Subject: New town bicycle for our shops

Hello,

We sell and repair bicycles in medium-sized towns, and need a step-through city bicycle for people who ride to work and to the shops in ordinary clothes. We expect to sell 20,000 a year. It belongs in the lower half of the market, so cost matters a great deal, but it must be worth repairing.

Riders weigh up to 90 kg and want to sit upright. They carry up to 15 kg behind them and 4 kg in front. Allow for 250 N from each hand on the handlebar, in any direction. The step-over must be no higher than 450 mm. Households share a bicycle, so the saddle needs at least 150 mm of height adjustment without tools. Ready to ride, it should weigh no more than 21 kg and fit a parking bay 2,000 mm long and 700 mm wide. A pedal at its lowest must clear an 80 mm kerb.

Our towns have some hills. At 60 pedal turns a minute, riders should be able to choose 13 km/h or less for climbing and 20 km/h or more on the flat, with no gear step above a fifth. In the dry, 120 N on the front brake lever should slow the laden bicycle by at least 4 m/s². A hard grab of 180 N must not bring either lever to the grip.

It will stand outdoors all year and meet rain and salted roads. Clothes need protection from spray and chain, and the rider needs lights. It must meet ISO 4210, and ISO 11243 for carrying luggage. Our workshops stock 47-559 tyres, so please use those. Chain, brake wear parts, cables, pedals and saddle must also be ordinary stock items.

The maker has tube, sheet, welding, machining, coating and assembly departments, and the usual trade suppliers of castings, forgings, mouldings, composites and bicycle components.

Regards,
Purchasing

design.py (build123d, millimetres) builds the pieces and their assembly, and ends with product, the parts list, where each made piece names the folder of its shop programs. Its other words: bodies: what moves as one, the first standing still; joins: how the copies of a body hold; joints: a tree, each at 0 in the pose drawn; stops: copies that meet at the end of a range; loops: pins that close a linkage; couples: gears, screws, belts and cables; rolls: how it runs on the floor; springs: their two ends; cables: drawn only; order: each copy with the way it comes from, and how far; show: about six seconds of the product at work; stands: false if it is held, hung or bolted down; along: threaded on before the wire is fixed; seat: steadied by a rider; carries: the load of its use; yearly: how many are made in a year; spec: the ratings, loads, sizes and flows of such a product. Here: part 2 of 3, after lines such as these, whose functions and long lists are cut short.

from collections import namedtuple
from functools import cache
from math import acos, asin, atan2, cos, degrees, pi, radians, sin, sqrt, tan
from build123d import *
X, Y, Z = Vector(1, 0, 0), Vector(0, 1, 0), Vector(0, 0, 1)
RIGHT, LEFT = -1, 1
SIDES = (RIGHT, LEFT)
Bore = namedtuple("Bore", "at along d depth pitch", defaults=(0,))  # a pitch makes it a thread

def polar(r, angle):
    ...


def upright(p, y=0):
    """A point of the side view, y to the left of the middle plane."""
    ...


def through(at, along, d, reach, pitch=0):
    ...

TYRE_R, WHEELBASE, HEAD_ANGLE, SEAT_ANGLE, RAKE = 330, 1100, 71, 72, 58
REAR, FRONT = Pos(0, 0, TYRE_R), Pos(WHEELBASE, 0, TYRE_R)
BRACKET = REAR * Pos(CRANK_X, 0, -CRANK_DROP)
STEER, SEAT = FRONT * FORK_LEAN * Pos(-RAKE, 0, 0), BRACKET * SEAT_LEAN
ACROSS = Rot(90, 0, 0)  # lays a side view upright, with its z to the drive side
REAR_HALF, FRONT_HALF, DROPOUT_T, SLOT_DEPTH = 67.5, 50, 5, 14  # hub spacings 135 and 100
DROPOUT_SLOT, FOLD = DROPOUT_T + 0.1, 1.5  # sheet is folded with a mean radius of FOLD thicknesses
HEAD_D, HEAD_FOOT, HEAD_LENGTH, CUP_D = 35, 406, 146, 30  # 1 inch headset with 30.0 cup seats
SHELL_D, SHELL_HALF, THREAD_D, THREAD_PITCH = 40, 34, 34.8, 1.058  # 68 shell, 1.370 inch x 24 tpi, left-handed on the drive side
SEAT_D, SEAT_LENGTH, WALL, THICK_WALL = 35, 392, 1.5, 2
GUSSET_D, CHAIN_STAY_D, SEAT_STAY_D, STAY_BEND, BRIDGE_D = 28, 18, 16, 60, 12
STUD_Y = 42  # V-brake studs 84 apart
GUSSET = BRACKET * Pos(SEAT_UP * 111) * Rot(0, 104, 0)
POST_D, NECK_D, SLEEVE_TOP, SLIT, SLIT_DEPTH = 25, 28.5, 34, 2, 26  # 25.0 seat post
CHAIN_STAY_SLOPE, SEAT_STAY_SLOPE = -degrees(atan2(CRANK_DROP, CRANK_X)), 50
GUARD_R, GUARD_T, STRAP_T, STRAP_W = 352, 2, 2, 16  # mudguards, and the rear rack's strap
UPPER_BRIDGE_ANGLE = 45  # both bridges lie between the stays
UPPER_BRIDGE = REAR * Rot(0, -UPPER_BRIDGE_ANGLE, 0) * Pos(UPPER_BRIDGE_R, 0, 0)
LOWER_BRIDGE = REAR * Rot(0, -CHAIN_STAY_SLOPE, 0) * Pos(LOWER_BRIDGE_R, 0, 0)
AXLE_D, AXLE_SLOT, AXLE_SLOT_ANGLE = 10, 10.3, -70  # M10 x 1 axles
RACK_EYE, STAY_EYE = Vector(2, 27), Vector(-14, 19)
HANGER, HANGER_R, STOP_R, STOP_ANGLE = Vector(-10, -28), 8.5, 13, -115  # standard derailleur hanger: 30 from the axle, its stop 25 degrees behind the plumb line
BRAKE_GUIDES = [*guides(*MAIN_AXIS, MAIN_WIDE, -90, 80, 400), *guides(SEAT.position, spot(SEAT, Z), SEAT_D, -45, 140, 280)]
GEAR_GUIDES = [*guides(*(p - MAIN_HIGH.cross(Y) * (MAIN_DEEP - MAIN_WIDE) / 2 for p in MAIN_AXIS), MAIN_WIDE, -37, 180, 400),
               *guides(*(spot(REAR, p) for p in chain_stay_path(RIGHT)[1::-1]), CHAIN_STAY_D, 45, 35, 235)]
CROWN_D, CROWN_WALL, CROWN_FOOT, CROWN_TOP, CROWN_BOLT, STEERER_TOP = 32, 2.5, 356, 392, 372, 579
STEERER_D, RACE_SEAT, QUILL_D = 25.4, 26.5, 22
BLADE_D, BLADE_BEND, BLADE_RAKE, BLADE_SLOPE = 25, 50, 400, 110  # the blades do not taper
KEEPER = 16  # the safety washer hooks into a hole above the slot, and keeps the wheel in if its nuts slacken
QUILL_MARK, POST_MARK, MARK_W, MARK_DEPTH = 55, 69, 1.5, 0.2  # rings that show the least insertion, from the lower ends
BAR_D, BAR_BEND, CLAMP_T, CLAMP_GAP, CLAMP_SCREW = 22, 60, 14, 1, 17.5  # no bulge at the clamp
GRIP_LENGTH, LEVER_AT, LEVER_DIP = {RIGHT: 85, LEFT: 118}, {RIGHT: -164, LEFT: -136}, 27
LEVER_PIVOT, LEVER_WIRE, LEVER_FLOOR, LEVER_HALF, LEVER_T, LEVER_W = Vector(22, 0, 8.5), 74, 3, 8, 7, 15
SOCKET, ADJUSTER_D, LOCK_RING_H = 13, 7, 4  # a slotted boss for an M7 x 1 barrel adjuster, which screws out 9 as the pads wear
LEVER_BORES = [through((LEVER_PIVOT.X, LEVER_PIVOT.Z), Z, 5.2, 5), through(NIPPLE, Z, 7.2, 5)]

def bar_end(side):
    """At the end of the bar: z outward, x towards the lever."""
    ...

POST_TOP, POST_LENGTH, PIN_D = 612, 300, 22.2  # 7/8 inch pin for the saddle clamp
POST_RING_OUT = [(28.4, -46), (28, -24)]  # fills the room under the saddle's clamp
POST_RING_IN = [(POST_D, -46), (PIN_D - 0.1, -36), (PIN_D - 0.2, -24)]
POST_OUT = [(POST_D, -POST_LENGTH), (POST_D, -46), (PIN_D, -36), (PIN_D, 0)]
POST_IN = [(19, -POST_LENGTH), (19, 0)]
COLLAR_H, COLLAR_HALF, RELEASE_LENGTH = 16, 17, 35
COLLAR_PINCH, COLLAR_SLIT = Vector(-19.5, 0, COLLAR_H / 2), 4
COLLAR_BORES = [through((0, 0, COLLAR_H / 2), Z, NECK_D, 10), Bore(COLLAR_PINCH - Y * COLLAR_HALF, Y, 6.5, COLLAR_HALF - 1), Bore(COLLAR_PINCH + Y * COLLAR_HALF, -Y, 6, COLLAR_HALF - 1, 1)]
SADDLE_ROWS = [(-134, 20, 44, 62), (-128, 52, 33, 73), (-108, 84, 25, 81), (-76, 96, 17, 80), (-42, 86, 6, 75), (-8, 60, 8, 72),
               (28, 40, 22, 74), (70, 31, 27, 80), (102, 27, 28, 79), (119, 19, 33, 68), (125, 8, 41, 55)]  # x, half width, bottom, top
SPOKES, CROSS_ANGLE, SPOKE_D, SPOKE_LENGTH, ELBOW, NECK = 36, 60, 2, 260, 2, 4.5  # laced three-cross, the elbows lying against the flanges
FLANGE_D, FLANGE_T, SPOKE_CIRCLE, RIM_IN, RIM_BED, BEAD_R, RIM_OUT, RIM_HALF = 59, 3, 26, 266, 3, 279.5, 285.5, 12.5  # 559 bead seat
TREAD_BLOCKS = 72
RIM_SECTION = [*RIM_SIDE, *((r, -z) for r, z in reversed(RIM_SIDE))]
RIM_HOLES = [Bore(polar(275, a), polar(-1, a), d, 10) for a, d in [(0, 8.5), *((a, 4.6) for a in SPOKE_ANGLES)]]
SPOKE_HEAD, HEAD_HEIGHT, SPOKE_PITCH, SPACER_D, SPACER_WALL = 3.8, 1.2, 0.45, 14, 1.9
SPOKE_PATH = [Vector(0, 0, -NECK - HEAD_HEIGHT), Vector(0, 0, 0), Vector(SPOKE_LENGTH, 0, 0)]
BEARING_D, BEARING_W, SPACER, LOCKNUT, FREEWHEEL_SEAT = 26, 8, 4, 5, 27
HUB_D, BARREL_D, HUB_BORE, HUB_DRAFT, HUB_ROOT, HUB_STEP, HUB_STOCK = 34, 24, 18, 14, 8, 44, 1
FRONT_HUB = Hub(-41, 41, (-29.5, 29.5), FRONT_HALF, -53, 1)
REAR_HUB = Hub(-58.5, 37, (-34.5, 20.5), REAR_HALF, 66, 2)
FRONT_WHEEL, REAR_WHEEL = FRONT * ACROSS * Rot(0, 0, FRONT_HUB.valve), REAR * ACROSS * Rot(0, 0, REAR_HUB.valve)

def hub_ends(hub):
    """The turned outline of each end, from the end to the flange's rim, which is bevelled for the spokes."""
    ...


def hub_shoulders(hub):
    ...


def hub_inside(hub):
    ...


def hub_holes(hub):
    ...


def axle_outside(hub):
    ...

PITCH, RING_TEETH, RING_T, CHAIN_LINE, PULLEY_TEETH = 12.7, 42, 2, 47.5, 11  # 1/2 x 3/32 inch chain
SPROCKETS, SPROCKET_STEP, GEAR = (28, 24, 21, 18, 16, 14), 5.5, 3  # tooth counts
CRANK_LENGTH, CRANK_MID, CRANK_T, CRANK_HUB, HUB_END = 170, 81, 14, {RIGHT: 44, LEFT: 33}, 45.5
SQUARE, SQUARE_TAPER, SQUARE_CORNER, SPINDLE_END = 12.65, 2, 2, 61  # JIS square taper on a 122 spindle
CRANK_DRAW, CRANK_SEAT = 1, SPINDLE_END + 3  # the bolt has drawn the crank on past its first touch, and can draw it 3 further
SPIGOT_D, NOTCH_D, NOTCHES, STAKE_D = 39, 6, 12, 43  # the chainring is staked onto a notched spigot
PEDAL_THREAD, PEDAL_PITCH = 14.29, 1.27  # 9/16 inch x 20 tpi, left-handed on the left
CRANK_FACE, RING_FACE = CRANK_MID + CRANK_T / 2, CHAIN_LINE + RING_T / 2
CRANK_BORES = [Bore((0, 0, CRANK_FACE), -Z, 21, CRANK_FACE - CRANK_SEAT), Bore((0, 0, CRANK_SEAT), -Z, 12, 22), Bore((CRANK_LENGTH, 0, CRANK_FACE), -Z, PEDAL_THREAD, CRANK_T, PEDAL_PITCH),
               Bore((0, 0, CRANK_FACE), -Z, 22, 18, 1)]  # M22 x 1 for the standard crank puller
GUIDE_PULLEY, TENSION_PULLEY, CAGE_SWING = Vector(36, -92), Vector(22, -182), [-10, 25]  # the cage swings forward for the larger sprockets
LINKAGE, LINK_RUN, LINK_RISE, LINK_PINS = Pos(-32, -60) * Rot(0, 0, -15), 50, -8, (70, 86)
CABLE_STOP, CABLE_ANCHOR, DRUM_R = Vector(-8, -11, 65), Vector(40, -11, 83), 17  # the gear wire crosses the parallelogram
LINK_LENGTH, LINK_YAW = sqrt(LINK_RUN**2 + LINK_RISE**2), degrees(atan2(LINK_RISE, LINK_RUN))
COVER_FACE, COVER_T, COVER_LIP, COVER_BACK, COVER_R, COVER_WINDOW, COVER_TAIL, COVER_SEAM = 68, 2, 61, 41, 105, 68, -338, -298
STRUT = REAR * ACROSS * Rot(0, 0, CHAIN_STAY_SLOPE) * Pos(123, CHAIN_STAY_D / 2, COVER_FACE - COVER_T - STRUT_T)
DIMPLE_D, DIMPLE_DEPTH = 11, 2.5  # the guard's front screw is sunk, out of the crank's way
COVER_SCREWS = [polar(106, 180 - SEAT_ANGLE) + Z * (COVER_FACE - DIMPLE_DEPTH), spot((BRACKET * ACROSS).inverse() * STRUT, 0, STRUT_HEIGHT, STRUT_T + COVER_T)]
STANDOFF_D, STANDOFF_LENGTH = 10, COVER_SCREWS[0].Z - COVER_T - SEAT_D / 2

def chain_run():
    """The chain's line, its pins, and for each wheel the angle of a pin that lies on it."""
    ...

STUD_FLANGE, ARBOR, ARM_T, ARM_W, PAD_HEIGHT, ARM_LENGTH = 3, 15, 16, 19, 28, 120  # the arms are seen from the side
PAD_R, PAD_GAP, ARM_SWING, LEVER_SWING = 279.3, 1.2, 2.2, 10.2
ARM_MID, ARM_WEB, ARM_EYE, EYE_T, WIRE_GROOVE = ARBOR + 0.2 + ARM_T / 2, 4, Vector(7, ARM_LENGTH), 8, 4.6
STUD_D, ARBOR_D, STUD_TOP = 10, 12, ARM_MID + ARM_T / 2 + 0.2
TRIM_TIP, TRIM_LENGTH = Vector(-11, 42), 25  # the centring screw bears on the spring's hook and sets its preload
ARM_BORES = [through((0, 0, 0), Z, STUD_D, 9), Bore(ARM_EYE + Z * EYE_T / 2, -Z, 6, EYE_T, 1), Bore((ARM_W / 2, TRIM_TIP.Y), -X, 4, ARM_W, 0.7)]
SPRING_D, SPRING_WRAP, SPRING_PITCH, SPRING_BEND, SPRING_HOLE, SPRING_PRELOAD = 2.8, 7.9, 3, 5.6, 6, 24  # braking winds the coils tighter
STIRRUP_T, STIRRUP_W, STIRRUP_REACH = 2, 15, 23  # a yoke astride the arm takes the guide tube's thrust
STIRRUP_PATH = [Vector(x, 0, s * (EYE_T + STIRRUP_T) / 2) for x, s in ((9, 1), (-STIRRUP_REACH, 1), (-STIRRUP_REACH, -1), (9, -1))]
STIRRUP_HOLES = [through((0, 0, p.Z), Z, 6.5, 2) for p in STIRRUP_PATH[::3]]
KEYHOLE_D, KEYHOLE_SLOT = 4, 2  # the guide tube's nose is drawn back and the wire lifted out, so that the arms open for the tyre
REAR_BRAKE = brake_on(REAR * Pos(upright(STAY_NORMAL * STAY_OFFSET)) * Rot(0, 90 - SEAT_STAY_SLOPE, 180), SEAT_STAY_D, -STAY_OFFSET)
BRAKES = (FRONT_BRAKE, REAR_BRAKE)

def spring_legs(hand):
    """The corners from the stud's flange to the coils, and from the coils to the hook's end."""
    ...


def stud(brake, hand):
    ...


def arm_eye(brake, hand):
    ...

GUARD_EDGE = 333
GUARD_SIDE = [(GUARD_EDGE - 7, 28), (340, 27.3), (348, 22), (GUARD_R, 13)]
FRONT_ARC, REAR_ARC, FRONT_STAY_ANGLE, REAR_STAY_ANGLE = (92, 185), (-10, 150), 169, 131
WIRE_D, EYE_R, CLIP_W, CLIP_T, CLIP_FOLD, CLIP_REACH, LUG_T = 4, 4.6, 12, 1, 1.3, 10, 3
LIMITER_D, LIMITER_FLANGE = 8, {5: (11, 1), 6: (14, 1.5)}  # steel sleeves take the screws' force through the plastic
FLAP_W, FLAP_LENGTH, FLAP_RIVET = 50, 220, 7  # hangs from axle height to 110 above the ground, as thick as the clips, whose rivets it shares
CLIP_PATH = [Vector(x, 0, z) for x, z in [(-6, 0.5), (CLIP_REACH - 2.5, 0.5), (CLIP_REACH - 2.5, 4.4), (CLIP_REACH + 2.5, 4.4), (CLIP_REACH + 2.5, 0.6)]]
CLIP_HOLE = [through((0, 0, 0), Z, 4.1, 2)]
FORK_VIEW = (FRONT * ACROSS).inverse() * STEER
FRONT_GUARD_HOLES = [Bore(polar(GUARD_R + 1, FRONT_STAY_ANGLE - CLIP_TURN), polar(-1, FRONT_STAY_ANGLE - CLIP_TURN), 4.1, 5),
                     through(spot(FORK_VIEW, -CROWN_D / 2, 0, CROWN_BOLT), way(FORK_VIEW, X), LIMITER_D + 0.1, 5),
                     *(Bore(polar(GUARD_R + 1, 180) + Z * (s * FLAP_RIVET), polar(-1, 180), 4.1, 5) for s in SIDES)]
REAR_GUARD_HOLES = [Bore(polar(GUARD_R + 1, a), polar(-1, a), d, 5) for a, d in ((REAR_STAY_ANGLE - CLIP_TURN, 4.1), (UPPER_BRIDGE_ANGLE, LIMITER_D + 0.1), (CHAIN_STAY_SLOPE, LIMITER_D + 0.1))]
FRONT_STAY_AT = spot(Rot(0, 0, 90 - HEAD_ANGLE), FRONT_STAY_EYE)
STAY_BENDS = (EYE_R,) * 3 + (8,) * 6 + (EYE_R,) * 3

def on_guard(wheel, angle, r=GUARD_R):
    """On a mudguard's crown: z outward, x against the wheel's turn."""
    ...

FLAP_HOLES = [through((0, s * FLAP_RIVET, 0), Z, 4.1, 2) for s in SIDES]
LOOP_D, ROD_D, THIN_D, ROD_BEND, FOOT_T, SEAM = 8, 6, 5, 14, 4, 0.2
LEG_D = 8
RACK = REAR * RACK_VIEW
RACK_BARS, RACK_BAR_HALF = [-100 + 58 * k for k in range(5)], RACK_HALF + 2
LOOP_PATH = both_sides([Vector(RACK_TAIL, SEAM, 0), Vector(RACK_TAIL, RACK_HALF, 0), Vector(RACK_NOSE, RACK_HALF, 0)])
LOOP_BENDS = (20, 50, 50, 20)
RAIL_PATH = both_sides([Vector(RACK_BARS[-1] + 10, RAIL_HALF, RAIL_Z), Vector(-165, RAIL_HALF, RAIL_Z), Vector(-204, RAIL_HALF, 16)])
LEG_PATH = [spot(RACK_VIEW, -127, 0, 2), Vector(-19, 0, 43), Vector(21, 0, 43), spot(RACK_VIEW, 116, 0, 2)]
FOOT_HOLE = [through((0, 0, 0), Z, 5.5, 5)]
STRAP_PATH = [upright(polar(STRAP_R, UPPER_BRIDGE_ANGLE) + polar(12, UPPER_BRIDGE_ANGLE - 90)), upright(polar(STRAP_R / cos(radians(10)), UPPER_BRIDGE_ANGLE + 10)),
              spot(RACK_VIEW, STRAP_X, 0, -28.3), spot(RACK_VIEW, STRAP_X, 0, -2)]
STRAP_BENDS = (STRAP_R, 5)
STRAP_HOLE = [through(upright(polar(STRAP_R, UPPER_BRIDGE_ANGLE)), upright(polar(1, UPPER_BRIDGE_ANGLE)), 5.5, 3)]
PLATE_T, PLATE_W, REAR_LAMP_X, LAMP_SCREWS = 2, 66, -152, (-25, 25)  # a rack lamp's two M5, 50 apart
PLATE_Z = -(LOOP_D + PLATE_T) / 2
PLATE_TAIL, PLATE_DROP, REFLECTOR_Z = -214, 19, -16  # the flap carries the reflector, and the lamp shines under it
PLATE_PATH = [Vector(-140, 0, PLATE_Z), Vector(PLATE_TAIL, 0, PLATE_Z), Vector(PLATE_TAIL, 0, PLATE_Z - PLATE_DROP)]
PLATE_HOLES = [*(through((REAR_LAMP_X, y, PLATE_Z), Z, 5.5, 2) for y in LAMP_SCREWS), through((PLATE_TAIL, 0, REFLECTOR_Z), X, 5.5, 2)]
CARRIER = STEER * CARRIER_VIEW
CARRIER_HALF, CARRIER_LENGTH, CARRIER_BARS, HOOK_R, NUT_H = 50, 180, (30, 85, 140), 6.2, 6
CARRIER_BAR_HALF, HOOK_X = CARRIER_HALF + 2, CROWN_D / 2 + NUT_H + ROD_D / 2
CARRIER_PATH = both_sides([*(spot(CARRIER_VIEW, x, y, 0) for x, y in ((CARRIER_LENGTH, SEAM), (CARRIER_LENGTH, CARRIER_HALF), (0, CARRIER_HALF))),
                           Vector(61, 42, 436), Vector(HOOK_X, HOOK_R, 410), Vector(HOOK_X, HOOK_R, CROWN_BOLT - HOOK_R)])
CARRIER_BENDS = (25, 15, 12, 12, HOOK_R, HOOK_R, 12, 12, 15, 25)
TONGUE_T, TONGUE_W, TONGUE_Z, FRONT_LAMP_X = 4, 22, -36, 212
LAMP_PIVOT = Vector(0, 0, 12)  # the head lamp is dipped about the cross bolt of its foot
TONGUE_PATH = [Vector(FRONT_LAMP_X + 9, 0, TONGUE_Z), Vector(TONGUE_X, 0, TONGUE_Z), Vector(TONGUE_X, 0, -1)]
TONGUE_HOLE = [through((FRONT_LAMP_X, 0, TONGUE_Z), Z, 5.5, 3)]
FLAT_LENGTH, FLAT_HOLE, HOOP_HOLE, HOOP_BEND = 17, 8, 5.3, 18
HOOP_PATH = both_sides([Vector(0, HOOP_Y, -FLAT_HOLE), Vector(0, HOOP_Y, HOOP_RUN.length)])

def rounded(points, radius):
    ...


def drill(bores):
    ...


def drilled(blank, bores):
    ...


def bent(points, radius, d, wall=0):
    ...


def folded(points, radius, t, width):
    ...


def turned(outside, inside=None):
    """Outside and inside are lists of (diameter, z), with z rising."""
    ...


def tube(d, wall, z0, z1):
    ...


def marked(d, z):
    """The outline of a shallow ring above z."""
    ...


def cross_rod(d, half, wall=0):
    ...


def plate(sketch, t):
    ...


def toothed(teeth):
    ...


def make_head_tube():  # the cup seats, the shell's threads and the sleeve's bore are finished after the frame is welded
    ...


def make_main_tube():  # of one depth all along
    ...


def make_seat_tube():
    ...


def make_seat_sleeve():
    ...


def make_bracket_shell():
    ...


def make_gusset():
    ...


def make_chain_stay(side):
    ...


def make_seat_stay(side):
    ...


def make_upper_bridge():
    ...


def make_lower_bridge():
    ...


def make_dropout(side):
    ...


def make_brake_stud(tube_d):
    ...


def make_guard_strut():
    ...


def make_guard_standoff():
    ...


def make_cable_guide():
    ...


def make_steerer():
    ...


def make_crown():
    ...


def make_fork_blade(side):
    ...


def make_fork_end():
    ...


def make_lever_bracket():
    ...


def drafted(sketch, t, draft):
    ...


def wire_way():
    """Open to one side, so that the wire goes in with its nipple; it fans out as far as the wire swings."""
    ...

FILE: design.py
def lever_casting():
    root, edge = LEVER_PIVOT.X - 5, LEVER_WIRE + 7.5
    corners = [(root, 3.6), (48, 3.6), (52, LEVER_FLOOR), (edge, LEVER_FLOOR), (75, 44), (71.5, 88), (88, 120), (79, 124), (62, 91), (59, 48), (57, 20), (34, 13.6), (root, 13.6)]
    with BuildPart() as piece:
        add(drafted(rounded(corners, [4.9, 5, 5, 3, 100, 40, 4, 4, 50, 100, 12, 10, 4.9]), LEVER_T, 3))
        add(wire_way(), mode=Mode.SUBTRACT)
    return piece.part

def knurled_and_slotted(blank, d, z0, z1):
    with BuildPart() as piece:
        add(blank)
        with Locations((0, 0, (z0 + z1) / 2)), PolarLocations(d / 2, 12):
            Cylinder(0.6, z1 - z0, mode=Mode.SUBTRACT)
        Box(d, 2, 100, align=(Align.MAX, Align.CENTER, Align.CENTER), mode=Mode.SUBTRACT)
    return piece.part


def make_barrel_adjuster():
    head, tip = -LOCK_RING_H - 10, SOCKET + 2
    blank = turned([(11, head), (11, -LOCK_RING_H), (ADJUSTER_D, -LOCK_RING_H), (ADJUSTER_D, tip)], [(5.4, head), (5.4, head + 7), (2.4, head + 7), (2.4, tip)])
    return knurled_and_slotted(blank, 11, head, -LOCK_RING_H)


def make_lock_ring():
    return knurled_and_slotted(tube(14, (14 - ADJUSTER_D) / 2, -LOCK_RING_H, 0), 14, -LOCK_RING_H, 0)


def make_lever():
    return drilled(lever_casting(), LEVER_BORES)


# ---- Seat
def make_seat_post():
    return turned([POST_OUT[0], *marked(POST_D, POST_MARK - POST_LENGTH), *POST_OUT[1:]], POST_IN)


def make_post_ring():
    return turned(POST_RING_OUT, POST_RING_IN)


def collar_forging():
    with BuildSketch() as plan:
        Circle(20.5)
        add(rounded([(-26, -COLLAR_HALF), (0, -COLLAR_HALF), (0, COLLAR_HALF), (-26, COLLAR_HALF)], 3))
        fillet([v for v in plan.vertices() if -18 < v.X < -5], 3)
    with BuildPart() as piece:
        with Locations((0, 0, COLLAR_H / 2)):
            add(drafted(plan.sketch, COLLAR_H, 3))
    return piece.part


def make_seat_collar():
    with BuildPart() as piece:
        add(collar_forging())
        drill(COLLAR_BORES)
        Box(30, COLLAR_SLIT, 3 * COLLAR_H, align=(Align.MAX, Align.CENTER, Align.CENTER), mode=Mode.SUBTRACT)
    return piece.part


def make_quick_release():
    with BuildPart() as piece:
        add(turned([(6, -RELEASE_LENGTH), (6, 0), (9, 0), (9, 9), (14, 11), (14, 20)]))
        add(folded([Vector(0, 0, 17), Vector(36, 0, 17), Vector(52, 0, 8)], 25, 4, 9))
    return piece.part


def saddle_section(x, half, bottom, top):
    belt = bottom + 0.35 * (top - bottom)
    side = [(0.8 * half, bottom + 1), (half, belt), (0.72 * half, top - 0.16 * (top - bottom))]
    points = [(0, bottom + 0.1 * half), *side, (0, top), *((-y, z) for y, z in reversed(side))]
    return Wire([Edge.make_spline([Vector(x, y, z) for y, z in points], periodic=True, parameters=list(range(9)))])


RAIL_Y, RAIL_HEIGHT, SADDLE_RAIL_D = 22, -2, 7


def make_saddle():
    with BuildPart() as piece:
        add(Solid.make_loft([saddle_section(*row) for row in SADDLE_ROWS]))
        for s in SIDES:
            add(bent([Vector(x, s * 0.8 * half, bottom + 1) for x, half, bottom, _ in SADDLE_ROWS[1:5]], 25, 4))  # the welt round the cover's edge
            add(bent([Vector(x, s * y, z) for x, y, z in [(-88, 48, -4), (-52, RAIL_Y, RAIL_HEIGHT), (22, RAIL_Y, RAIL_HEIGHT), (52, 12, 42)]], 15, SADDLE_RAIL_D))
            with Locations((-88, s * 48, 0)):
                add(turned([(20, -12), (24, -9), (24, -2), (38, 2), (40, 14), (36, 36)]))
    return piece.part


def make_saddle_clamp():
    with BuildPart() as piece:
        add(tube(PIN_D + 6, 3, -24, 0), rotation=(0, SEAT_ANGLE - 90 + 7, 0))
        with Locations(Pos(-19, 0, -11) * ACROSS):
            add(turned([(13, -36), (13, -29), (30, -28), (30, -17), (19, -16), (19, 16), (30, 17), (30, 28), (13, 29), (13, 36)]))
        add(tube(PIN_D, 0, -40, 0), rotation=(0, SEAT_ANGLE - 90 + 7, 0), mode=Mode.SUBTRACT)
        drill([through((-19, s * RAIL_Y, RAIL_HEIGHT), X, SADDLE_RAIL_D, 20) for s in SIDES])
    return piece.part


# ---- Wheels
def make_rim():  # the hoop's butt weld is not drawn
    with BuildPart() as piece:
        with BuildSketch(Plane.XZ):
            Polygon(*RIM_SECTION, align=None)
        revolve(axis=Axis.Z)
        drill(RIM_HOLES)
    return piece.part


def make_spoke():
    with BuildPart() as piece:
        add(bent(SPOKE_PATH, ELBOW, SPOKE_D))
        add(tube(SPOKE_HEAD, 0, SPOKE_PATH[0].Z, -NECK))
    return piece.part


def make_nipple():
    return turned([(4, -13), (4, 0), (6, 0), (6, 1), (4.5, 2)], [(SPOKE_D, -13), (SPOKE_D, 2)])


def hub_body(hub, left, right, faced_to=None, inside=None):
    """Between two ends lie the barrel and the flanges' roots, which stay as forged; the flanges are faced down to a diameter."""
    waist = [(d, FLANGE_T / 2 + HUB_STOCK + (FLANGE_D - d) / 2 * tan(radians(HUB_DRAFT))) for d in (faced_to or FLANGE_D, BARREL_D)]
    waist = [(FLANGE_D, FLANGE_T / 2), (faced_to, FLANGE_T / 2), *waist] if faced_to else waist
    with BuildPart() as piece:
        add(turned([*left, *((d, hub.flanges[0] + z) for d, z in waist), *((d, hub.flanges[1] - z) for d, z in waist[::-1]), *right[::-1]], inside))
        fillet(piece.edges().filter_by(GeomType.CIRCLE).filter_by(lambda e: abs(2 * e.radius - BARREL_D) < 0.01), HUB_ROOT)
    return piece.part


def make_hub(hub):
    return drilled(hub_body(hub, *hub_ends(hub), HUB_STEP, hub_inside(hub)), hub_holes(hub))


def make_axle(hub):
    return turned(axle_outside(hub))


def make_spacer(length):
    return tube(SPACER_D, SPACER_WALL, 0, length)


def make_tyre():
    with BuildPart() as piece:
        with BuildSketch(Plane.XZ):
            with BuildLine():
                Polyline((286, -10), (BEAD_R, -10), (BEAD_R, 10), (286, 10))
                Line((TYRE_R, -4), (TYRE_R, 4))
                for s in SIDES:
                    Polyline([(r, s * z) for r, z in [(286, 10), (290, 17), (298, 22), (308, 23.5), (317, 22), (324, 17), (327.5, 11), (325.5, 10), (326, 8.5), (329, 8.5), (TYRE_R, 4)]])
            make_face()
        revolve(axis=Axis.Z)
        with PolarLocations(0, TREAD_BLOCKS), Locations([Pos(TYRE_R - 6, 0, s * 17) * Rot(0, s * -40, 0) for s in SIDES]):
            Box(5, 4, 24, mode=Mode.SUBTRACT)
        add(turned([(8, -BEAD_R - 2), (8, -252), (9.5, -252), (9.5, -240)]), rotation=(0, -90, 0))
    return piece.part


# ---- Drive
def crank_forging(side, hub_end):
    with BuildPart() as piece:
        with BuildSketch(Plane.XY.offset(CRANK_MID)) as plan:
            Polygon((0, -13), (CRANK_LENGTH, -9), (CRANK_LENGTH, 9), (0, 13), align=None)
            Circle(CRANK_HUB[side] / 2 + 5)
            with Locations((CRANK_LENGTH, 0)):
                Circle(14)
            fillet([v for v in plan.vertices() if 0 < v.X < CRANK_LENGTH], 20)
        extrude(amount=CRANK_T / 2, both=True, taper=5)
        fillet(piece.edges().group_by(Axis.Z)[0] + piece.edges().group_by(Axis.Z)[-1], 2.5)
        add(turned([(CRANK_HUB[side], hub_end), (CRANK_HUB[side] + 3.4, CRANK_MID - CRANK_T / 2 + 1)]))
    return piece.part


def square_at(z):
    return SQUARE + 2 * (SPINDLE_END - z) * tan(radians(SQUARE_TAPER))


def taper_square(z0, z1, draw=0):
    with BuildPart() as piece:
        for z in (z0, z1):
            with BuildSketch(Plane.XY.offset(z)):
                RectangleRounded(square_at(z + draw), square_at(z + draw), SQUARE_CORNER)
        loft()
    return piece.part


def squared(blank):
    with BuildPart() as piece:
        add(blank)
        drill(CRANK_BORES)
        add(taper_square(HUB_END - 2, CRANK_SEAT + 1, CRANK_DRAW), mode=Mode.SUBTRACT)
    return piece.part

def spigot_outline(play=0):
    with BuildSketch() as sketch:
        Circle(SPIGOT_D / 2 + play)
        with PolarLocations(SPIGOT_D / 2, NOTCHES):
            Circle(NOTCH_D / 2 - play, mode=Mode.SUBTRACT)
    return sketch.sketch


def crank_with_spigot(end, head=0):
    with BuildPart() as piece:
        add(crank_forging(RIGHT, HUB_END - 1))
        split(bisect_by=Plane.XY.offset(RING_FACE), keep=Keep.TOP)
        with BuildSketch(Plane.XY.offset(end)):
            add(spigot_outline())
        extrude(amount=RING_FACE - end)
        if head:
            add(tube(head, 0, end, RING_FACE - RING_T))
    return squared(piece.part)


def make_right_crank():
    return crank_with_spigot(HUB_END, head=STAKE_D)


def make_left_crank():
    return squared(crank_forging(LEFT, HUB_END))


def chainring_outline():
    window = rounded([polar(26, 0), polar(62, -28), polar(66, 0), polar(62, 28)], [7, 6, 50, 6])
    with BuildSketch() as sketch:
        add(toothed(RING_TEETH))
        with PolarLocations(0, 5, 36):
            add(window, mode=Mode.SUBTRACT)
        add(spigot_outline(0.02), mode=Mode.SUBTRACT)
    return sketch.sketch


def make_chainring():
    return plate(chainring_outline(), RING_T)


def make_bracket_cartridge():
    return turned([(32, -SHELL_HALF), (32, 19), (THREAD_D, 19), (THREAD_D, SHELL_HALF), (40, SHELL_HALF), (40, SHELL_HALF + 3)],
                  [(18.1, -SHELL_HALF), (18.1, -28), (24.1, -28), (24.1, 28), (18.1, 28), (18.1, SHELL_HALF + 3)])

def make_bracket_ring():
    return turned([(40, -SHELL_HALF - 3), (40, -SHELL_HALF), (THREAD_D, -SHELL_HALF), (THREAD_D, -19)], [(24, -SHELL_HALF - 3), (24, -SHELL_HALF), (32, -SHELL_HALF), (32, -19)])


def make_bracket_spindle():
    root = HUB_END - 4
    with BuildPart() as piece:
        add(taper_square(root, SPINDLE_END))
        mirror(about=Plane.XY)
        add(turned([(18, -root), (18, -27.95), (24, -27.95), (24, 27.95), (18, 27.95), (18, root)]))
        drill([Bore((0, 0, s * SPINDLE_END), Z * -s, 8, 20) for s in SIDES])
    return piece.part


def make_crank_bolt():
    return headed(8, 16, 20.5, 12, 8)


def make_crank_cap():
    return headed(22, 6, 24, 2, 5, top=16)


def make_pedal_spindle():
    with BuildPart() as piece:
        add(turned([(PEDAL_THREAD, -12), (PEDAL_THREAD, 0), (18, 0), (18, 9), (10, 9), (10, 84), (14, 84), (14, 88)]))
        with Locations((-10, 0, 5), (10, 0, 5)):
            Box(5, 20, 8, mode=Mode.SUBTRACT)
    return piece.part


def make_pedal():
    with BuildPart() as piece:
        with BuildSketch(Plane.XZ):
            add(rounded([(-40, 16), (-13, 16), (-11, 9.1), (11, 9.1), (13, 16), (40, 16), (40, 96), (-40, 96)], [8, 2, 1, 1, 2, 8, 12, 12]))
            with Locations((0, 56)), GridLocations(42, 36, 2, 2):
                RectangleRounded(22, 30, 7, mode=Mode.SUBTRACT)
        extrude(amount=12, both=True)
        with Locations((0, 0, 56)), GridLocations(72, 24, 2, 2), Locations([(0, 0, z) for z in (-24, -8, 8, 24)]):
            Box(5, 3, 8)
        drill([Bore((0, 0, 9), Z, 10.1, 76), Bore((0, 0, 83.9), Z, 14.4, 5), *(Bore((x, 0, 86), Z, 16, 11) for x in (-21, 21))])
    return piece.part


def make_freewheel():
    with BuildPart() as piece:
        add([tube(46, 0, FREEWHEEL_SEAT, 61), *(Solid.extrude(Pos(0, 0, RING_FACE + (k - GEAR) * SPROCKET_STEP) * toothed(teeth), Z * -RING_T) for k, teeth in enumerate(SPROCKETS))])
        drill([Bore((0, 0, FREEWHEEL_SEAT), Z, THREAD_D, 11), Bore((0, 0, 38), Z, 24, 23)])
    return piece.part


def make_chain():  # the side plates are drawn as two bands
    loop, pins, _ = chain_run()
    band = Face(loop.offset_2d(4), [loop.offset_2d(-4)])
    with BuildPart() as piece:
        add([*(Solid.extrude(Pos(0, 0, s * 1.2) * band, Z * 2 * s) for s in SIDES), *(Solid.make_cylinder(3.8, 2.4, Plane(p - Z * 1.2)) for p in pins)])
    return piece.part


def knuckle(piece, x, sign, pins, depth):
    """A block with two ears and the pins of both links."""
    z, size = sum(pins) / 2, pins[1] - pins[0] + 12
    with Locations(LINKAGE * Pos(x + sign * (depth - 5) / 2, 0, z)):
        Box(depth + 5, 20, size)
    with Locations(LINKAGE * Pos(x, 0, z)):
        Box(12, 12.2, size, mode=Mode.SUBTRACT)
    with Locations([LINKAGE * Pos(x, 0, p) * ACROSS for p in pins]):
        Cylinder(2, 21)


def make_derailleur_body():
    hanger_face = REAR_HALF + DROPOUT_T
    with BuildPart() as piece:
        with BuildSketch(Plane.XY.offset(hanger_face)):
            with Locations(HANGER):
                Circle(9)
            add(rounded([HANGER + Y * 8, (-46, -40), (-48, -52), (-30, -51), HANGER - Y * 13], 3))
        extrude(amount=12)
        with Locations(Pos(HANGER) * Rot(0, 0, STOP_ANGLE) * Pos(11, -2, hanger_face)):
            Box(2.8, 4, 8)  # the tab that bears on the hanger's stop
        knuckle(piece, 0, -1, LINK_PINS, 15)
        with Locations(LINKAGE * Pos(CABLE_STOP) * Rot(0, -90, 0)):
            add(turned([(8, 0), (8, 11), (12, 11), (12, 21)]))
        drill([Bore(HANGER + Z * hanger_face, Z, 10.2, 12)])
    return piece.part


def make_derailleur_link():
    with BuildPart() as piece:
        with BuildSketch(Plane.XZ):
            SlotCenterPoint((LINK_LENGTH / 2, 0), (0, 0), 9)
            with Locations((0, 0), (LINK_LENGTH, 0)):
                Circle(2.05, mode=Mode.SUBTRACT)
        extrude(amount=6, both=True)
        with Locations((LINK_LENGTH / 2, 0, 3)):
            Box(LINK_LENGTH - 18, 20, 3)
    return piece.part


def make_derailleur_knuckle():
    with BuildPart() as piece:
        knuckle(piece, LINK_RUN, 1, [p + LINK_RISE for p in LINK_PINS], 20)
        with Locations(GUIDE_PULLEY):
            add(turned([(22, CHAIN_LINE + 6.1), (22, 80), (17, 84)]))  # houses the cage's spring
        drill([Bore(GUIDE_PULLEY + Z * CHAIN_LINE, Z, 8.1, 40), Bore(GUIDE_PULLEY + Z * 79.9, Z, 12.2, 5)])
    return piece.part


def make_derailleur_cage():
    with BuildPart() as piece:
        with BuildSketch(Plane.XY.offset(CHAIN_LINE + 4), Plane.XY.offset(CHAIN_LINE - 6)):
            add(rounded([GUIDE_PULLEY + p for p in (Vector(-12, 14), Vector(16, 14), Vector(8, -40))] + [TENSION_PULLEY + p for p in (Vector(6, -6), Vector(-24, -24), Vector(-22, 8))] + [GUIDE_PULLEY + Vector(-10, -42)], 8))
        extrude(amount=2)
        with Locations(GUIDE_PULLEY):
            add(turned([(8, CHAIN_LINE + 6), (8, 80), (12, 80), (12, 83)]))
        with Locations(GUIDE_PULLEY, TENSION_PULLEY):
            add(tube(5, 0, CHAIN_LINE - 7, CHAIN_LINE + 7))
    return piece.part


def make_pulley():
    with BuildPart() as piece:
        extrude(toothed(PULLEY_TEETH), RING_T / 2, both=True)
        Cylinder(9, 7.9)
        Cylinder(2.55, 8, mode=Mode.SUBTRACT)
    return piece.part


def make_derailleur_bolt():
    return headed(10, 18, 16, 3, 5)


def make_shifter():
    with BuildPart() as piece:
        add(turned([(40, -26), (54, -22), (54, -4), (46, 0)], [(BAR_D, -26), (BAR_D, 0)]))
        with BuildSketch(Plane.XY.offset(-20)):
            add(rounded([(-4, 26), (16, 14), (58, 6), (60, 20)], 3))
        extrude(amount=14)
        add(tube(28, 3, 0, 34))
        add(tube(31, 4.5, 34, 36))
    return piece.part


def make_twist_grip():
    with BuildPart() as piece:
        add(turned([(42, 0.1), (36, 8), (35, 33.9)], [(28.1, 0.1), (28.1, 33.9)]))
        with Locations((0, 0, 21)), PolarLocations(17.5, 10):
            Box(2, 3, 22)
    return piece.part


def cover_shell(inset):
    with BuildPart() as shell:
        with BuildSketch(Plane.XY.offset(COVER_BACK - inset)) as plan:
            Circle(COVER_R)
            add(rounded([(COVER_TAIL - 15, 71), (-170, 78), (-60, 78), (90, 10), (104.5, 10), (80, 116), (-185, 116), (COVER_TAIL - 15, 105)], [0, 0, 0, 0, 0, 95, 600, 0]))
            fillet([v for v in plan.vertices() if -100 < v.X < -50 and v.Y < 90], 14)
            if inset:
                offset(amount=-inset)
        extrude(amount=COVER_FACE - COVER_BACK, taper=2)
        fillet(shell.edges().group_by(Axis.Z)[-1], 6.5 - inset)
    return shell.part


def cover_openings():
    """What the rim gives up for the chain, the stay and the strut."""
    with BuildPart() as room:
        with BuildSketch(Plane.XY.offset(COVER_BACK - 5)):
            Polygon((COVER_TAIL - 40, -130), (130, -130), (130, 14), (60, 14), (30, 94), (COVER_TAIL - 40, 94), align=None)
        extrude(amount=COVER_LIP - COVER_BACK + 5, taper=3)
        with BuildSketch(Plane.XY.offset(COVER_LIP - 1)):
            with Locations((COVER_TAIL, 72)):
                Rectangle(36, 30)
        extrude(amount=COVER_FACE - COVER_T - COVER_LIP + 1, taper=5)
    return room.part


def cover_bead(inset):
    d, z = 2 * COVER_WINDOW, COVER_FACE - inset
    return turned([(d + 50, z - 0.5), (d + 26, z + 1.5)], [(d + 2, z - 0.5), (d + 16, z + 1.5)])


def cover_dimple(wall):
    """The hollow for the front screw, or with a wall the boss behind it."""
    return Pos(COVER_SCREWS[0]) * turned([(DIMPLE_D + 1.5 * wall, -wall), (DIMPLE_D + 1.5 * wall + 1, DIMPLE_DEPTH - wall / 2)])


def make_chain_guard():
    with BuildPart() as piece:
        add([cover_shell(0), cover_bead(0)])
        add([cover_shell(COVER_T), cover_bead(COVER_T), cover_openings()], mode=Mode.SUBTRACT)
        add(cover_dimple(COVER_T))
        add(cover_dimple(0), mode=Mode.SUBTRACT)
        add(turned([(2 * COVER_WINDOW, COVER_FACE - COVER_T), (2 * COVER_WINDOW + 0.2, COVER_FACE)]), mode=Mode.SUBTRACT)
        split(bisect_by=Plane((COVER_TAIL, 0, COVER_FACE), z_dir=(1, 0, -0.05)), keep=Keep.TOP)
        with Locations((COVER_SEAM, COVER_R - 10, COVER_FACE)):
            Box(2, 60, 0.8, mode=Mode.SUBTRACT)
        with Locations(COVER_SCREWS):
            add(turned([(5.5, -COVER_T), (5.7, 0)]), mode=Mode.SUBTRACT)
    return piece.part


# ---- Brakes
def pad_slot(length):
    """The pad's height is set in a cored slot."""
    with BuildPart() as core:
        with BuildSketch(Plane.YZ.offset(-ARM_W / 2 - 1)), Locations((PAD_HEIGHT, 0)):
            SlotOverall(11, 6.3)
        extrude(amount=length, taper=-1.5)
    return core.part


def arm_casting():
    """The arm bows out round the mudguard, which it clears until the pads are worn 3."""
    w = ARM_W / 2
    with BuildSketch() as plan:
        add(rounded([(-w, -w), (w, -w), (w, 49), (14, 84), (11, ARM_LENGTH), (3, ARM_LENGTH), (3, 84), (-3, 52), (-w, 37)], [7.5, 7.5, 15, 40, 0, 0, 40, 30, 8]))
        with Locations(ARM_EYE):
            Circle(8)
        fillet([v for v in plan.vertices() if 100 < v.Y < ARM_LENGTH], 2)
    with BuildPart() as pockets:
        with BuildSketch(Plane.XY.offset(ARM_WEB / 2)):
            add(rounded([(-6.4, 8), (6.4, 8), (6.4, 19), (-6.4, 19)], 1.2))
            add(rounded([(-6.4, 36), (6.4, 36), (6.4, 49), (11, 84), (9, 108), (6, 108), (6, 84), (0, 51)], [1.2, 1.2, 15, 40, 1, 1, 40, 30]))
        extrude(amount=ARM_T / 2, taper=-2.5)
        fillet(pockets.edges().group_by(Axis.Z)[0], 0.6)
        mirror(about=Plane.XY)
        drill([through(Y * TRIM_TIP.Y, X, 7, w)])  # leaves a boss for the centring screw
    with BuildPart() as piece:
        add(drafted(plan.sketch, ARM_T, 2))
        with BuildSketch(Plane.YZ):
            Polygon((TRIM_TIP.Y, ARM_T / 2), (ARM_LENGTH - 12, EYE_T / 2), (ARM_LENGTH + 12, EYE_T / 2), (ARM_LENGTH + 12, ARM_T), (TRIM_TIP.Y, ARM_T), align=None)
            mirror(about=Plane.XZ)
        extrude(amount=ARM_W, both=True, mode=Mode.SUBTRACT)
        add(pockets.part, mode=Mode.SUBTRACT)
        for at, d, t in ((Vector(), STUD_D - 1.4, ARM_T), (ARM_EYE, 3.8, EYE_T)):
            with Locations(at):
                add(turned([(d + 0.7, -t / 2), (d, 0), (d + 0.7, t / 2)]), mode=Mode.SUBTRACT)
        drill([through(ARM_EYE + Y * WIRE_GROOVE + Z * s * (EYE_T / 2 + 0.1), X, 2, w) for s in SIDES])  # the washer squeezes the 1.5 wire into a groove
        add(pad_slot(2 * ARM_W), mode=Mode.SUBTRACT)
    return piece.part


def make_brake_arm():
    return drilled(arm_casting(), ARM_BORES)


def make_brake_spring(hand):  # the coils are drawn as a ring
    foot, hook = spring_legs(hand)
    with BuildPart() as piece:
        add(tube(2 * SPRING_WRAP + SPRING_D + 0.1, SPRING_D + 0.1, foot[-1].Z - SPRING_D / 2 - 0.05, hook[0].Z + SPRING_D / 2 + 0.05))
        add([bent(leg, SPRING_BEND, SPRING_D) for leg in (foot, hook)])
    return piece.part


def make_stirrup():
    with BuildPart() as piece:
        add(folded(STIRRUP_PATH, FOLD * STIRRUP_T, STIRRUP_T, STIRRUP_W))
        drill(STIRRUP_HOLES)
        with BuildSketch(Plane.YZ.offset(-STIRRUP_REACH)):
            Circle(KEYHOLE_D / 2)
            Rectangle(STIRRUP_W, KEYHOLE_SLOT, align=(Align.MAX, Align.CENTER))
        extrude(amount=STIRRUP_T, both=True, mode=Mode.SUBTRACT)
    return piece.part


def make_brake_pad():
    face = RIM_HALF + PAD_GAP - STUD_Y
    with BuildPart() as piece:
        with BuildSketch(Plane.XY.offset(face)):
            RectangleRounded(55, 8, 2)
        extrude(amount=12)
        add(turned([(8, face + 12), (8, -14), (12, -13), (12, -ARM_W / 2), (6, -ARM_W / 2), (6, 20)]))
    return piece.part


# ---- Mudguards
def guard_body(inset, arc):
    """The mudguard's outer shape filled down to a radius of 200, or with an inset the room under it."""
    with BuildPart() as body:
        with BuildSketch(Plane.XZ):
            add(rounded([(200, 28), *GUARD_SIDE, *((r, -z) for r, z in reversed(GUARD_SIDE)), (200, -28)], [0, 0, *[9] * 6, 0, 0]))
            if inset:
                offset(amount=-inset)
        revolve(axis=Axis.Z, revolution_arc=arc[1] - arc[0])
    return Rot(0, 0, arc[0]) * body.part


def guard_trim(arc):
    """All that lies under the mudguard's edge, which sweeps up to the crown at the free ends."""
    a, b = arc
    nose = [polar(GUARD_R + 9, a + 1), polar(GUARD_EDGE - 9, a + 3)] if arc == FRONT_ARC else [polar(GUARD_R + 9, a + 1), polar(GUARD_EDGE - 9, a + 2)]
    tail = [polar(GUARD_EDGE - 9, b - 3), polar(GUARD_R + 9, b - 1)] if arc == FRONT_ARC else [polar(GUARD_EDGE - 9, b - 9), polar(GUARD_R + 5, b)]
    with BuildPart() as room:
        with BuildSketch():
            Circle(GUARD_EDGE)
            Polygon(polar(600, a), *nose, (0, 0), *tail, polar(600, b), polar(900, b + 60), polar(900, a - 60), align=None)
        extrude(amount=80, both=True)
    return room.part


def guard_moulding(arc):
    with BuildPart() as piece:
        add(guard_body(0, arc))
        if arc == FRONT_ARC:
            with BuildSketch(Plane(FORK_VIEW * Pos(-(CROWN_D + LUG_T) / 2, 0, 338))):
                RectangleRounded(LUG_T + 0.4, 20, 0.8)
            extrude(amount=CROWN_BOLT + 9 - 338, taper=0.6)
        add([guard_body(GUARD_T, (arc[0] - 5, arc[1] + 5)), guard_trim(arc)], mode=Mode.SUBTRACT)
    return piece.part


def make_front_mudguard():
    return drilled(guard_moulding(FRONT_ARC), FRONT_GUARD_HOLES)


def make_rear_mudguard():
    return drilled(guard_moulding(REAR_ARC), REAR_GUARD_HOLES)


def make_mudguard_stay(path):
    return bent(path, STAY_BENDS, WIRE_D)


def make_stay_clip():
    return drilled(folded(CLIP_PATH, CLIP_FOLD, CLIP_T, CLIP_W), CLIP_HOLE)


def make_mud_flap():
    w = FLAP_W / 2
    return drilled(plate(rounded([(-10, -w), (FLAP_LENGTH, -w), (FLAP_LENGTH, w), (-10, w)], 6), CLIP_T), FLAP_HOLES)


# ---- Racks and lamps
def make_rack_loop():  # its ends are butt welded across the gap, as are the carrier loop's
    return bent(LOOP_PATH, LOOP_BENDS, LOOP_D)


def make_rack_bar():
    return cross_rod(ROD_D, RACK_BAR_HALF)


def make_rack_rail():
    return bent(RAIL_PATH, ROD_BEND, THIN_D)


def make_rack_leg():
    return bent(LEG_PATH, ROD_BEND, LEG_D)


def foot_outline():
    return rounded([(0, -15), (34, 30), (-34, 30)], [8, 4, 4])


def make_rack_foot():
    return drilled(plate(foot_outline(), FOOT_T), FOOT_HOLE)


def make_rack_strap():
    return drilled(folded(STRAP_PATH, STRAP_BENDS, STRAP_T, STRAP_W), STRAP_HOLE)


def make_lamp_plate():
    return drilled(folded(PLATE_PATH, FOLD * PLATE_T, PLATE_T, PLATE_W), PLATE_HOLES)

def make_carrier_loop():
    return bent(CARRIER_PATH, CARRIER_BENDS, ROD_D)


def make_carrier_bar():
    return cross_rod(ROD_D, CARRIER_BAR_HALF)


def make_lamp_tongue():
    return drilled(folded(TONGUE_PATH, FOLD * TONGUE_T, TONGUE_T, TONGUE_W), TONGUE_HOLE)


def make_carrier_hoop():
    blend = 1.2 * ROD_D
    with BuildPart() as piece:
        add(bent([HOOP_PATH[0] + Z * (FLAT_LENGTH + blend), *HOOP_PATH[1:-1], HOOP_PATH[-1] + Z * (FLAT_LENGTH + blend)], HOOP_BEND, ROD_D))
        for end in (HOOP_PATH[0], HOOP_PATH[-1]):
            with Locations(end + Z * FLAT_LENGTH / 2):
                Box(1.96 * ROD_D, 0.4 * ROD_D, FLAT_LENGTH)
            with BuildSketch(Plane(end + Z * FLAT_LENGTH)):
                Rectangle(1.96 * ROD_D, 0.4 * ROD_D)
            with BuildSketch(Plane(end + Z * (FLAT_LENGTH + blend))):
                Circle(ROD_D / 2)
            loft()
        drill([through((0, 0, 0), Y, HOOP_HOLE, 70)])
    return piece.part

def lamp_part(corners, half, edge, bores=()):
    with BuildPart() as piece:
        with BuildSketch(Plane.XZ):
            add(rounded(corners, edge + 0.5))
        extrude(amount=half, both=True)
        fillet(piece.edges().group_by(Axis.Y)[0] + piece.edges().group_by(Axis.Y)[-1], edge)
        drill(bores)
    return piece.part


def lamp_ear(play=0):
    with BuildPart() as piece:
        with BuildSketch(Plane.XZ):
            add(rounded([(-7 - 25 * play, 0), (7 + 25 * play, 0), (7 + play, LAMP_PIVOT.Z + 7 + play), (-7 - play, LAMP_PIVOT.Z + 7 + play)], [0, 0, 6.9, 6.9]))
        extrude(amount=6, both=True)
    return piece.part


def make_lamp_foot():
    with BuildPart() as piece:
        add(lamp_ear())
        with Locations(Pos(LAMP_PIVOT) * ACROSS):
            add(turned([(7, -28), (9, -26), (5, -26), (5, 26), (9, 26), (7, 28)]))
        drill([Bore((0, 0, 0), Z, 5, 8)])
    return piece.part


def make_front_lamp():
    with BuildPart() as piece:
        add(lamp_part([(-8, 5), (13.5, 5), (15, -14), (21, -14), (21, 48), (-23, 33), (-23, 10)], 26, 2, [through(LAMP_PIVOT, Y, 5.1, 27)]))
        add(lamp_ear(0.2), mode=Mode.SUBTRACT)
    return piece.part


def make_front_lens():
    return lamp_part([(21, -13), (26, -13), (26, 46), (21, 46)], 24, 1.5)


def make_rear_lamp():
    return lamp_part([(-27, 0), (26, 0), (26, -30), (-27, -55)], 42, 3, [Bore((0, y, 0), -Z, 5, 10) for y in LAMP_SCREWS])


def make_rear_lens():  # it begins under the reflector
    return lamp_part([(-27, 1 - PLATE_DROP), (-27, -53), (-34, -53), (-34, 1 - PLATE_DROP)], 41, 2)


def make_reflector():
    foot = PLATE_Z - PLATE_DROP - REFLECTOR_Z
    return lamp_part([(0, foot), (0, foot + 30), (-9, foot + 30), (-9, foot)], PLATE_W / 2, 1.5, [Bore((0, 0, 0), -X, 5, 7)])


# ---- Headset, bearings and fasteners
def make_headset_cup():
    return turned([(38, -8), (40, -7), (40, -3), (HEAD_D, 0), (CUP_D + 0.1, 0), (CUP_D + 0.1, 10)], [(34.1, -8), (34.1, -4), (27, -4), (27, 10)])


def make_crown_race():
    return turned([(37, 0), (37, 5.8), (34, 5.8), (34, 9.95)], [(RACE_SEAT - 0.1, 0), (RACE_SEAT - 0.1, 9.95)])


def make_top_race():
    with BuildPart() as piece:
        add(turned([(34, -3.95), (34, 0.2), (43, 0.2), (43, 4), (33, 7), (31, 10)], [(STEERER_D, -3.95), (STEERER_D, 10)]))
    return piece.part


def make_headset_locknut():
    return nut(STEERER_D, 32, 12)


def make_inner_ring():
    return tube(15.1, 2.55, 0, BEARING_W)


def make_outer_ring():
    return tube(BEARING_D, 5.4, 0, BEARING_W)


def headed(d, length, head, height, key, top=None):
    with BuildPart() as piece:
        add(turned([(d, -length), (d, 0), (head, 0), (head, 0.4 if top else height - 0.5), *([(0.85 * head, height / 2)] if top else []), (top or head - 1, height)]))
        with BuildSketch(Plane.XY.offset(height)):
            RegularPolygon(key / 2, 6, major_radius=False)
        extrude(amount=-0.55 * height, mode=Mode.SUBTRACT)
    return piece.part


def cap_screw(d, length):
    return headed(d, length, {5: 8.5, 6: 10, 8: 13}[d], d, {5: 4, 6: 5, 8: 6}[d])


def button_screw(d, length):
    return headed(d, length, {4: 7.6, 5: 9.5, 6: 10.5}[d], 0.55 * d, {4: 2.5, 5: 3, 6: 4}[d], top=0.8 * d)


def nut(d, flats, height):
    with BuildPart() as piece:
        with BuildSketch():
            RegularPolygon(flats / 2, 6, major_radius=False)
            Circle(d / 2, mode=Mode.SUBTRACT)
        extrude(amount=height)
    return piece.part


def make_reflector_screw():
    with BuildPart() as piece:
        add([nut(5, 8, 3.5), tube(5, 0, -8, 3.5)])
    return piece.part


def make_flange_nut():
    with BuildPart() as piece:
        add([nut(6, 10, NUT_H), turned([(14.2, 0), (14.2, 1.1), (9.8, 2)], [(6, 0), (6, 2)])])
    return piece.part


def washer(d):
    bore, outside, t = {5: (5.3, 10, 1), 6: (6.4, 12, 1.6), 10: (10.5, 20, 2)}[d]
    return tube(outside, (outside - bore) / 2, 0, t)


def make_safety_washer():
    with BuildPart() as piece:
        add([washer(AXLE_D), folded([Vector(8, 0, 1), Vector(KEEPER, 0, 1), Vector(KEEPER, 0, -4.5)], 1.5, 2, 4)])
    return piece.part


def make_nut_cap():
    with BuildPart() as piece:
        add(turned([(23, 0.3), (22, 12), (17, 14)]))
        add([nut(AXLE_D, 15.96, 8.4), tube(11, 0, 0, 12)], mode=Mode.SUBTRACT)
    return piece.part


def make_limiter(d, length):
    flange, t = LIMITER_FLANGE[d]
    return turned([(LIMITER_D, -length), (LIMITER_D, 0), (flange, 0), (flange, t)], [(d + 0.4, -length), (d + 0.4, t)])


def make_rivet():
    grip = GUARD_T + CLIP_T
    return turned([(2, -grip - 2.4), (5.5, -grip - 1.5), (7, -grip), (4, -grip), (4, 0), (7, 0), (5.5, 1.5), (2, 2.4)])


FLIP = Rot(180, 0, 0)
WHEELS = ((FRONT_WHEEL, FRONT_HUB), (REAR_WHEEL, REAR_HUB))
GEARS = REAR * ACROSS
BAR_ENDS = {side: bar_end(side) for side in SIDES}
LEVERS = {side: BAR_ENDS[side] * Pos(0, 0, LEVER_AT[side]) for side in SIDES}
SHIFTER = BAR_ENDS[RIGHT] * Pos(0, 0, -GRIP_LENGTH[RIGHT] - 37) * Rot(0, 0, LEVER_DIP)
CROWN_AXIS = STEER * Pos(0, 0, CROWN_BOLT) * Rot(0, 90, 0)
FRONT_LAMP, REAR_LAMP = CARRIER * Pos(FRONT_LAMP_X, 0, TONGUE_Z + TONGUE_T / 2), RACK * Pos(REAR_LAMP_X, 0, PLATE_Z - PLATE_T / 2)
REFLECTOR = RACK * Pos(PLATE_TAIL - PLATE_T / 2, 0, REFLECTOR_Z)
CROWN_LUG = CROWN_AXIS * Pos(0, 0, -CROWN_D / 2 - LUG_T) * FLIP
ADJUSTERS = [LEVERS[side] * Pos(LEVER_WIRE, 0, -SOCKET) for side in SIDES]
GUARD_BOLTS = [(on_guard(REAR, a, GUARD_R - GUARD_T) * FLIP, grip) for a, grip in ((UPPER_BRIDGE_ANGLE, GUARD_T + STRAP_T + BRIDGE_D), (CHAIN_STAY_SLOPE, GUARD_T + BRIDGE_D))]


def outward(place, p, side, y):
    """At p of a side view, y from the middle plane, with z pointing outward."""
    return place * Pos(upright(p, side * y)) * Rot(-90 * side, 0, 0)


def axle_ends(rise):
    return [outward(at, Vector(), side, hub.half + rise) for at, hub in ((FRONT, FRONT_HUB), (REAR, REAR_HUB)) for side in SIDES]


def pad_post(brake, hand):
    return stud(brake, hand) * Pos(0, PAD_HEIGHT, ARM_MID) * Rot(-brake.pad_turn, 0, 0) * Rot(0, 90 * hand, 0)


BEARING_SEATS = [*(at * Pos(0, 0, z) for at, hub in WHEELS for z in (hub.right - BEARING_W, hub.left)), REAR_WHEEL * Pos(0, 0, hub_shoulders(REAR_HUB)[1])]
STAY_EYES = [outward(at, eye, side, half + DROPOUT_T + WIRE_D) for at, eye, half in ((FRONT, FRONT_STAY_AT, FRONT_HALF), (REAR, STAY_EYE, REAR_HALF)) for side in SIDES]
WIRE_CLAMPS, YOKES = ([arm_eye(brake, hand) * Pos(0, 0, z) for brake in BRAKES] for hand, z in ((1, EYE_T / 2), (-1, 0)))
COVER_SEATS = [BRACKET * ACROSS * Pos(p) for p in COVER_SCREWS]

if __name__ == "__main__":
    rim, spoke, nipple, tyre, fork_end, foot, leg = make_rim(), make_spoke(), make_nipple(), make_tyre(), make_fork_end(), make_rack_foot(), make_rack_leg()
    front_stud, rear_stud, brake_arm, pad, stirrup = make_brake_stud(BLADE_D), make_brake_stud(SEAT_STAY_D), make_brake_arm(), make_brake_pad(), make_stirrup()
    bracket, lever, pedal, pedal_spindle, link, pulley = make_lever_bracket(), make_lever(), make_pedal(), make_pedal_spindle(), make_derailleur_link(), make_pulley()
    rack_bar, carrier_bar, clip, cup, spacer = make_rack_bar(), make_carrier_bar(), make_stay_clip(), make_headset_cup(), make_spacer(SPACER)
    screw, long_screw, washer_5, washer_6, lock_nut_6, guide = button_screw(5, 10), button_screw(5, 25), washer(5), washer(6), nut(6, 10, 7), make_cable_guide()
    inner_ring, outer_ring, lock_nut, hub_nut, axle_nut, axle_washer = make_inner_ring(), make_outer_ring(), nut(5, 8, 6.2), nut(AXLE_D, 16, LOCKNUT), nut(AXLE_D, 16, 8.4), washer(10)
    phase = chain_run()[2]
    assembly = Compound(children=[
        BRACKET * make_main_tube(),  # Main tube-1
        STEER * Pos(0, 0, HEAD_FOOT) * make_head_tube(),  # Head tube-1
        SEAT * make_seat_tube(),  # Seat tube-1
        SEAT * Pos(0, 0, SEAT_LENGTH) * make_seat_sleeve(),  # Seat sleeve-1
        BRACKET * ACROSS * make_bracket_shell(),  # Bracket shell-1
        GUSSET * make_gusset(),  # Gusset-1
        REAR * make_chain_stay(RIGHT),  # Right chain stay-1
        REAR * make_chain_stay(LEFT),  # Left chain stay-1
        REAR * make_seat_stay(RIGHT),  # Right seat stay-1
        REAR * make_seat_stay(LEFT),  # Left seat stay-1
        UPPER_BRIDGE * make_upper_bridge(),  # Upper bridge-1
        LOWER_BRIDGE * make_lower_bridge(),  # Lower bridge-1
        GEARS * Pos(0, 0, REAR_HALF) * make_dropout(RIGHT),  # Right dropout-1
        GEARS * Pos(0, 0, -REAR_HALF - DROPOUT_T) * make_dropout(LEFT),  # Left dropout-1
        *[stud(REAR_BRAKE, hand) * rear_stud for hand in (-1, 1)],  # Rear brake stud
        STRUT * make_guard_strut(),  # Guard strut-1
        BRACKET * ACROSS * Pos(COVER_SCREWS[0] - Z * (COVER_T + STANDOFF_LENGTH)) * make_guard_standoff(),  # Guard standoff-1
        *[at * guide for at in BRAKE_GUIDES + GEAR_GUIDES],  # Cable guide
        STEER * make_steerer(),  # Steerer-1
        STEER * make_crown(),  # Crown-1
        STEER * make_fork_blade(RIGHT),  # Right fork blade-1
        STEER * make_fork_blade(LEFT),  # Left fork blade-1
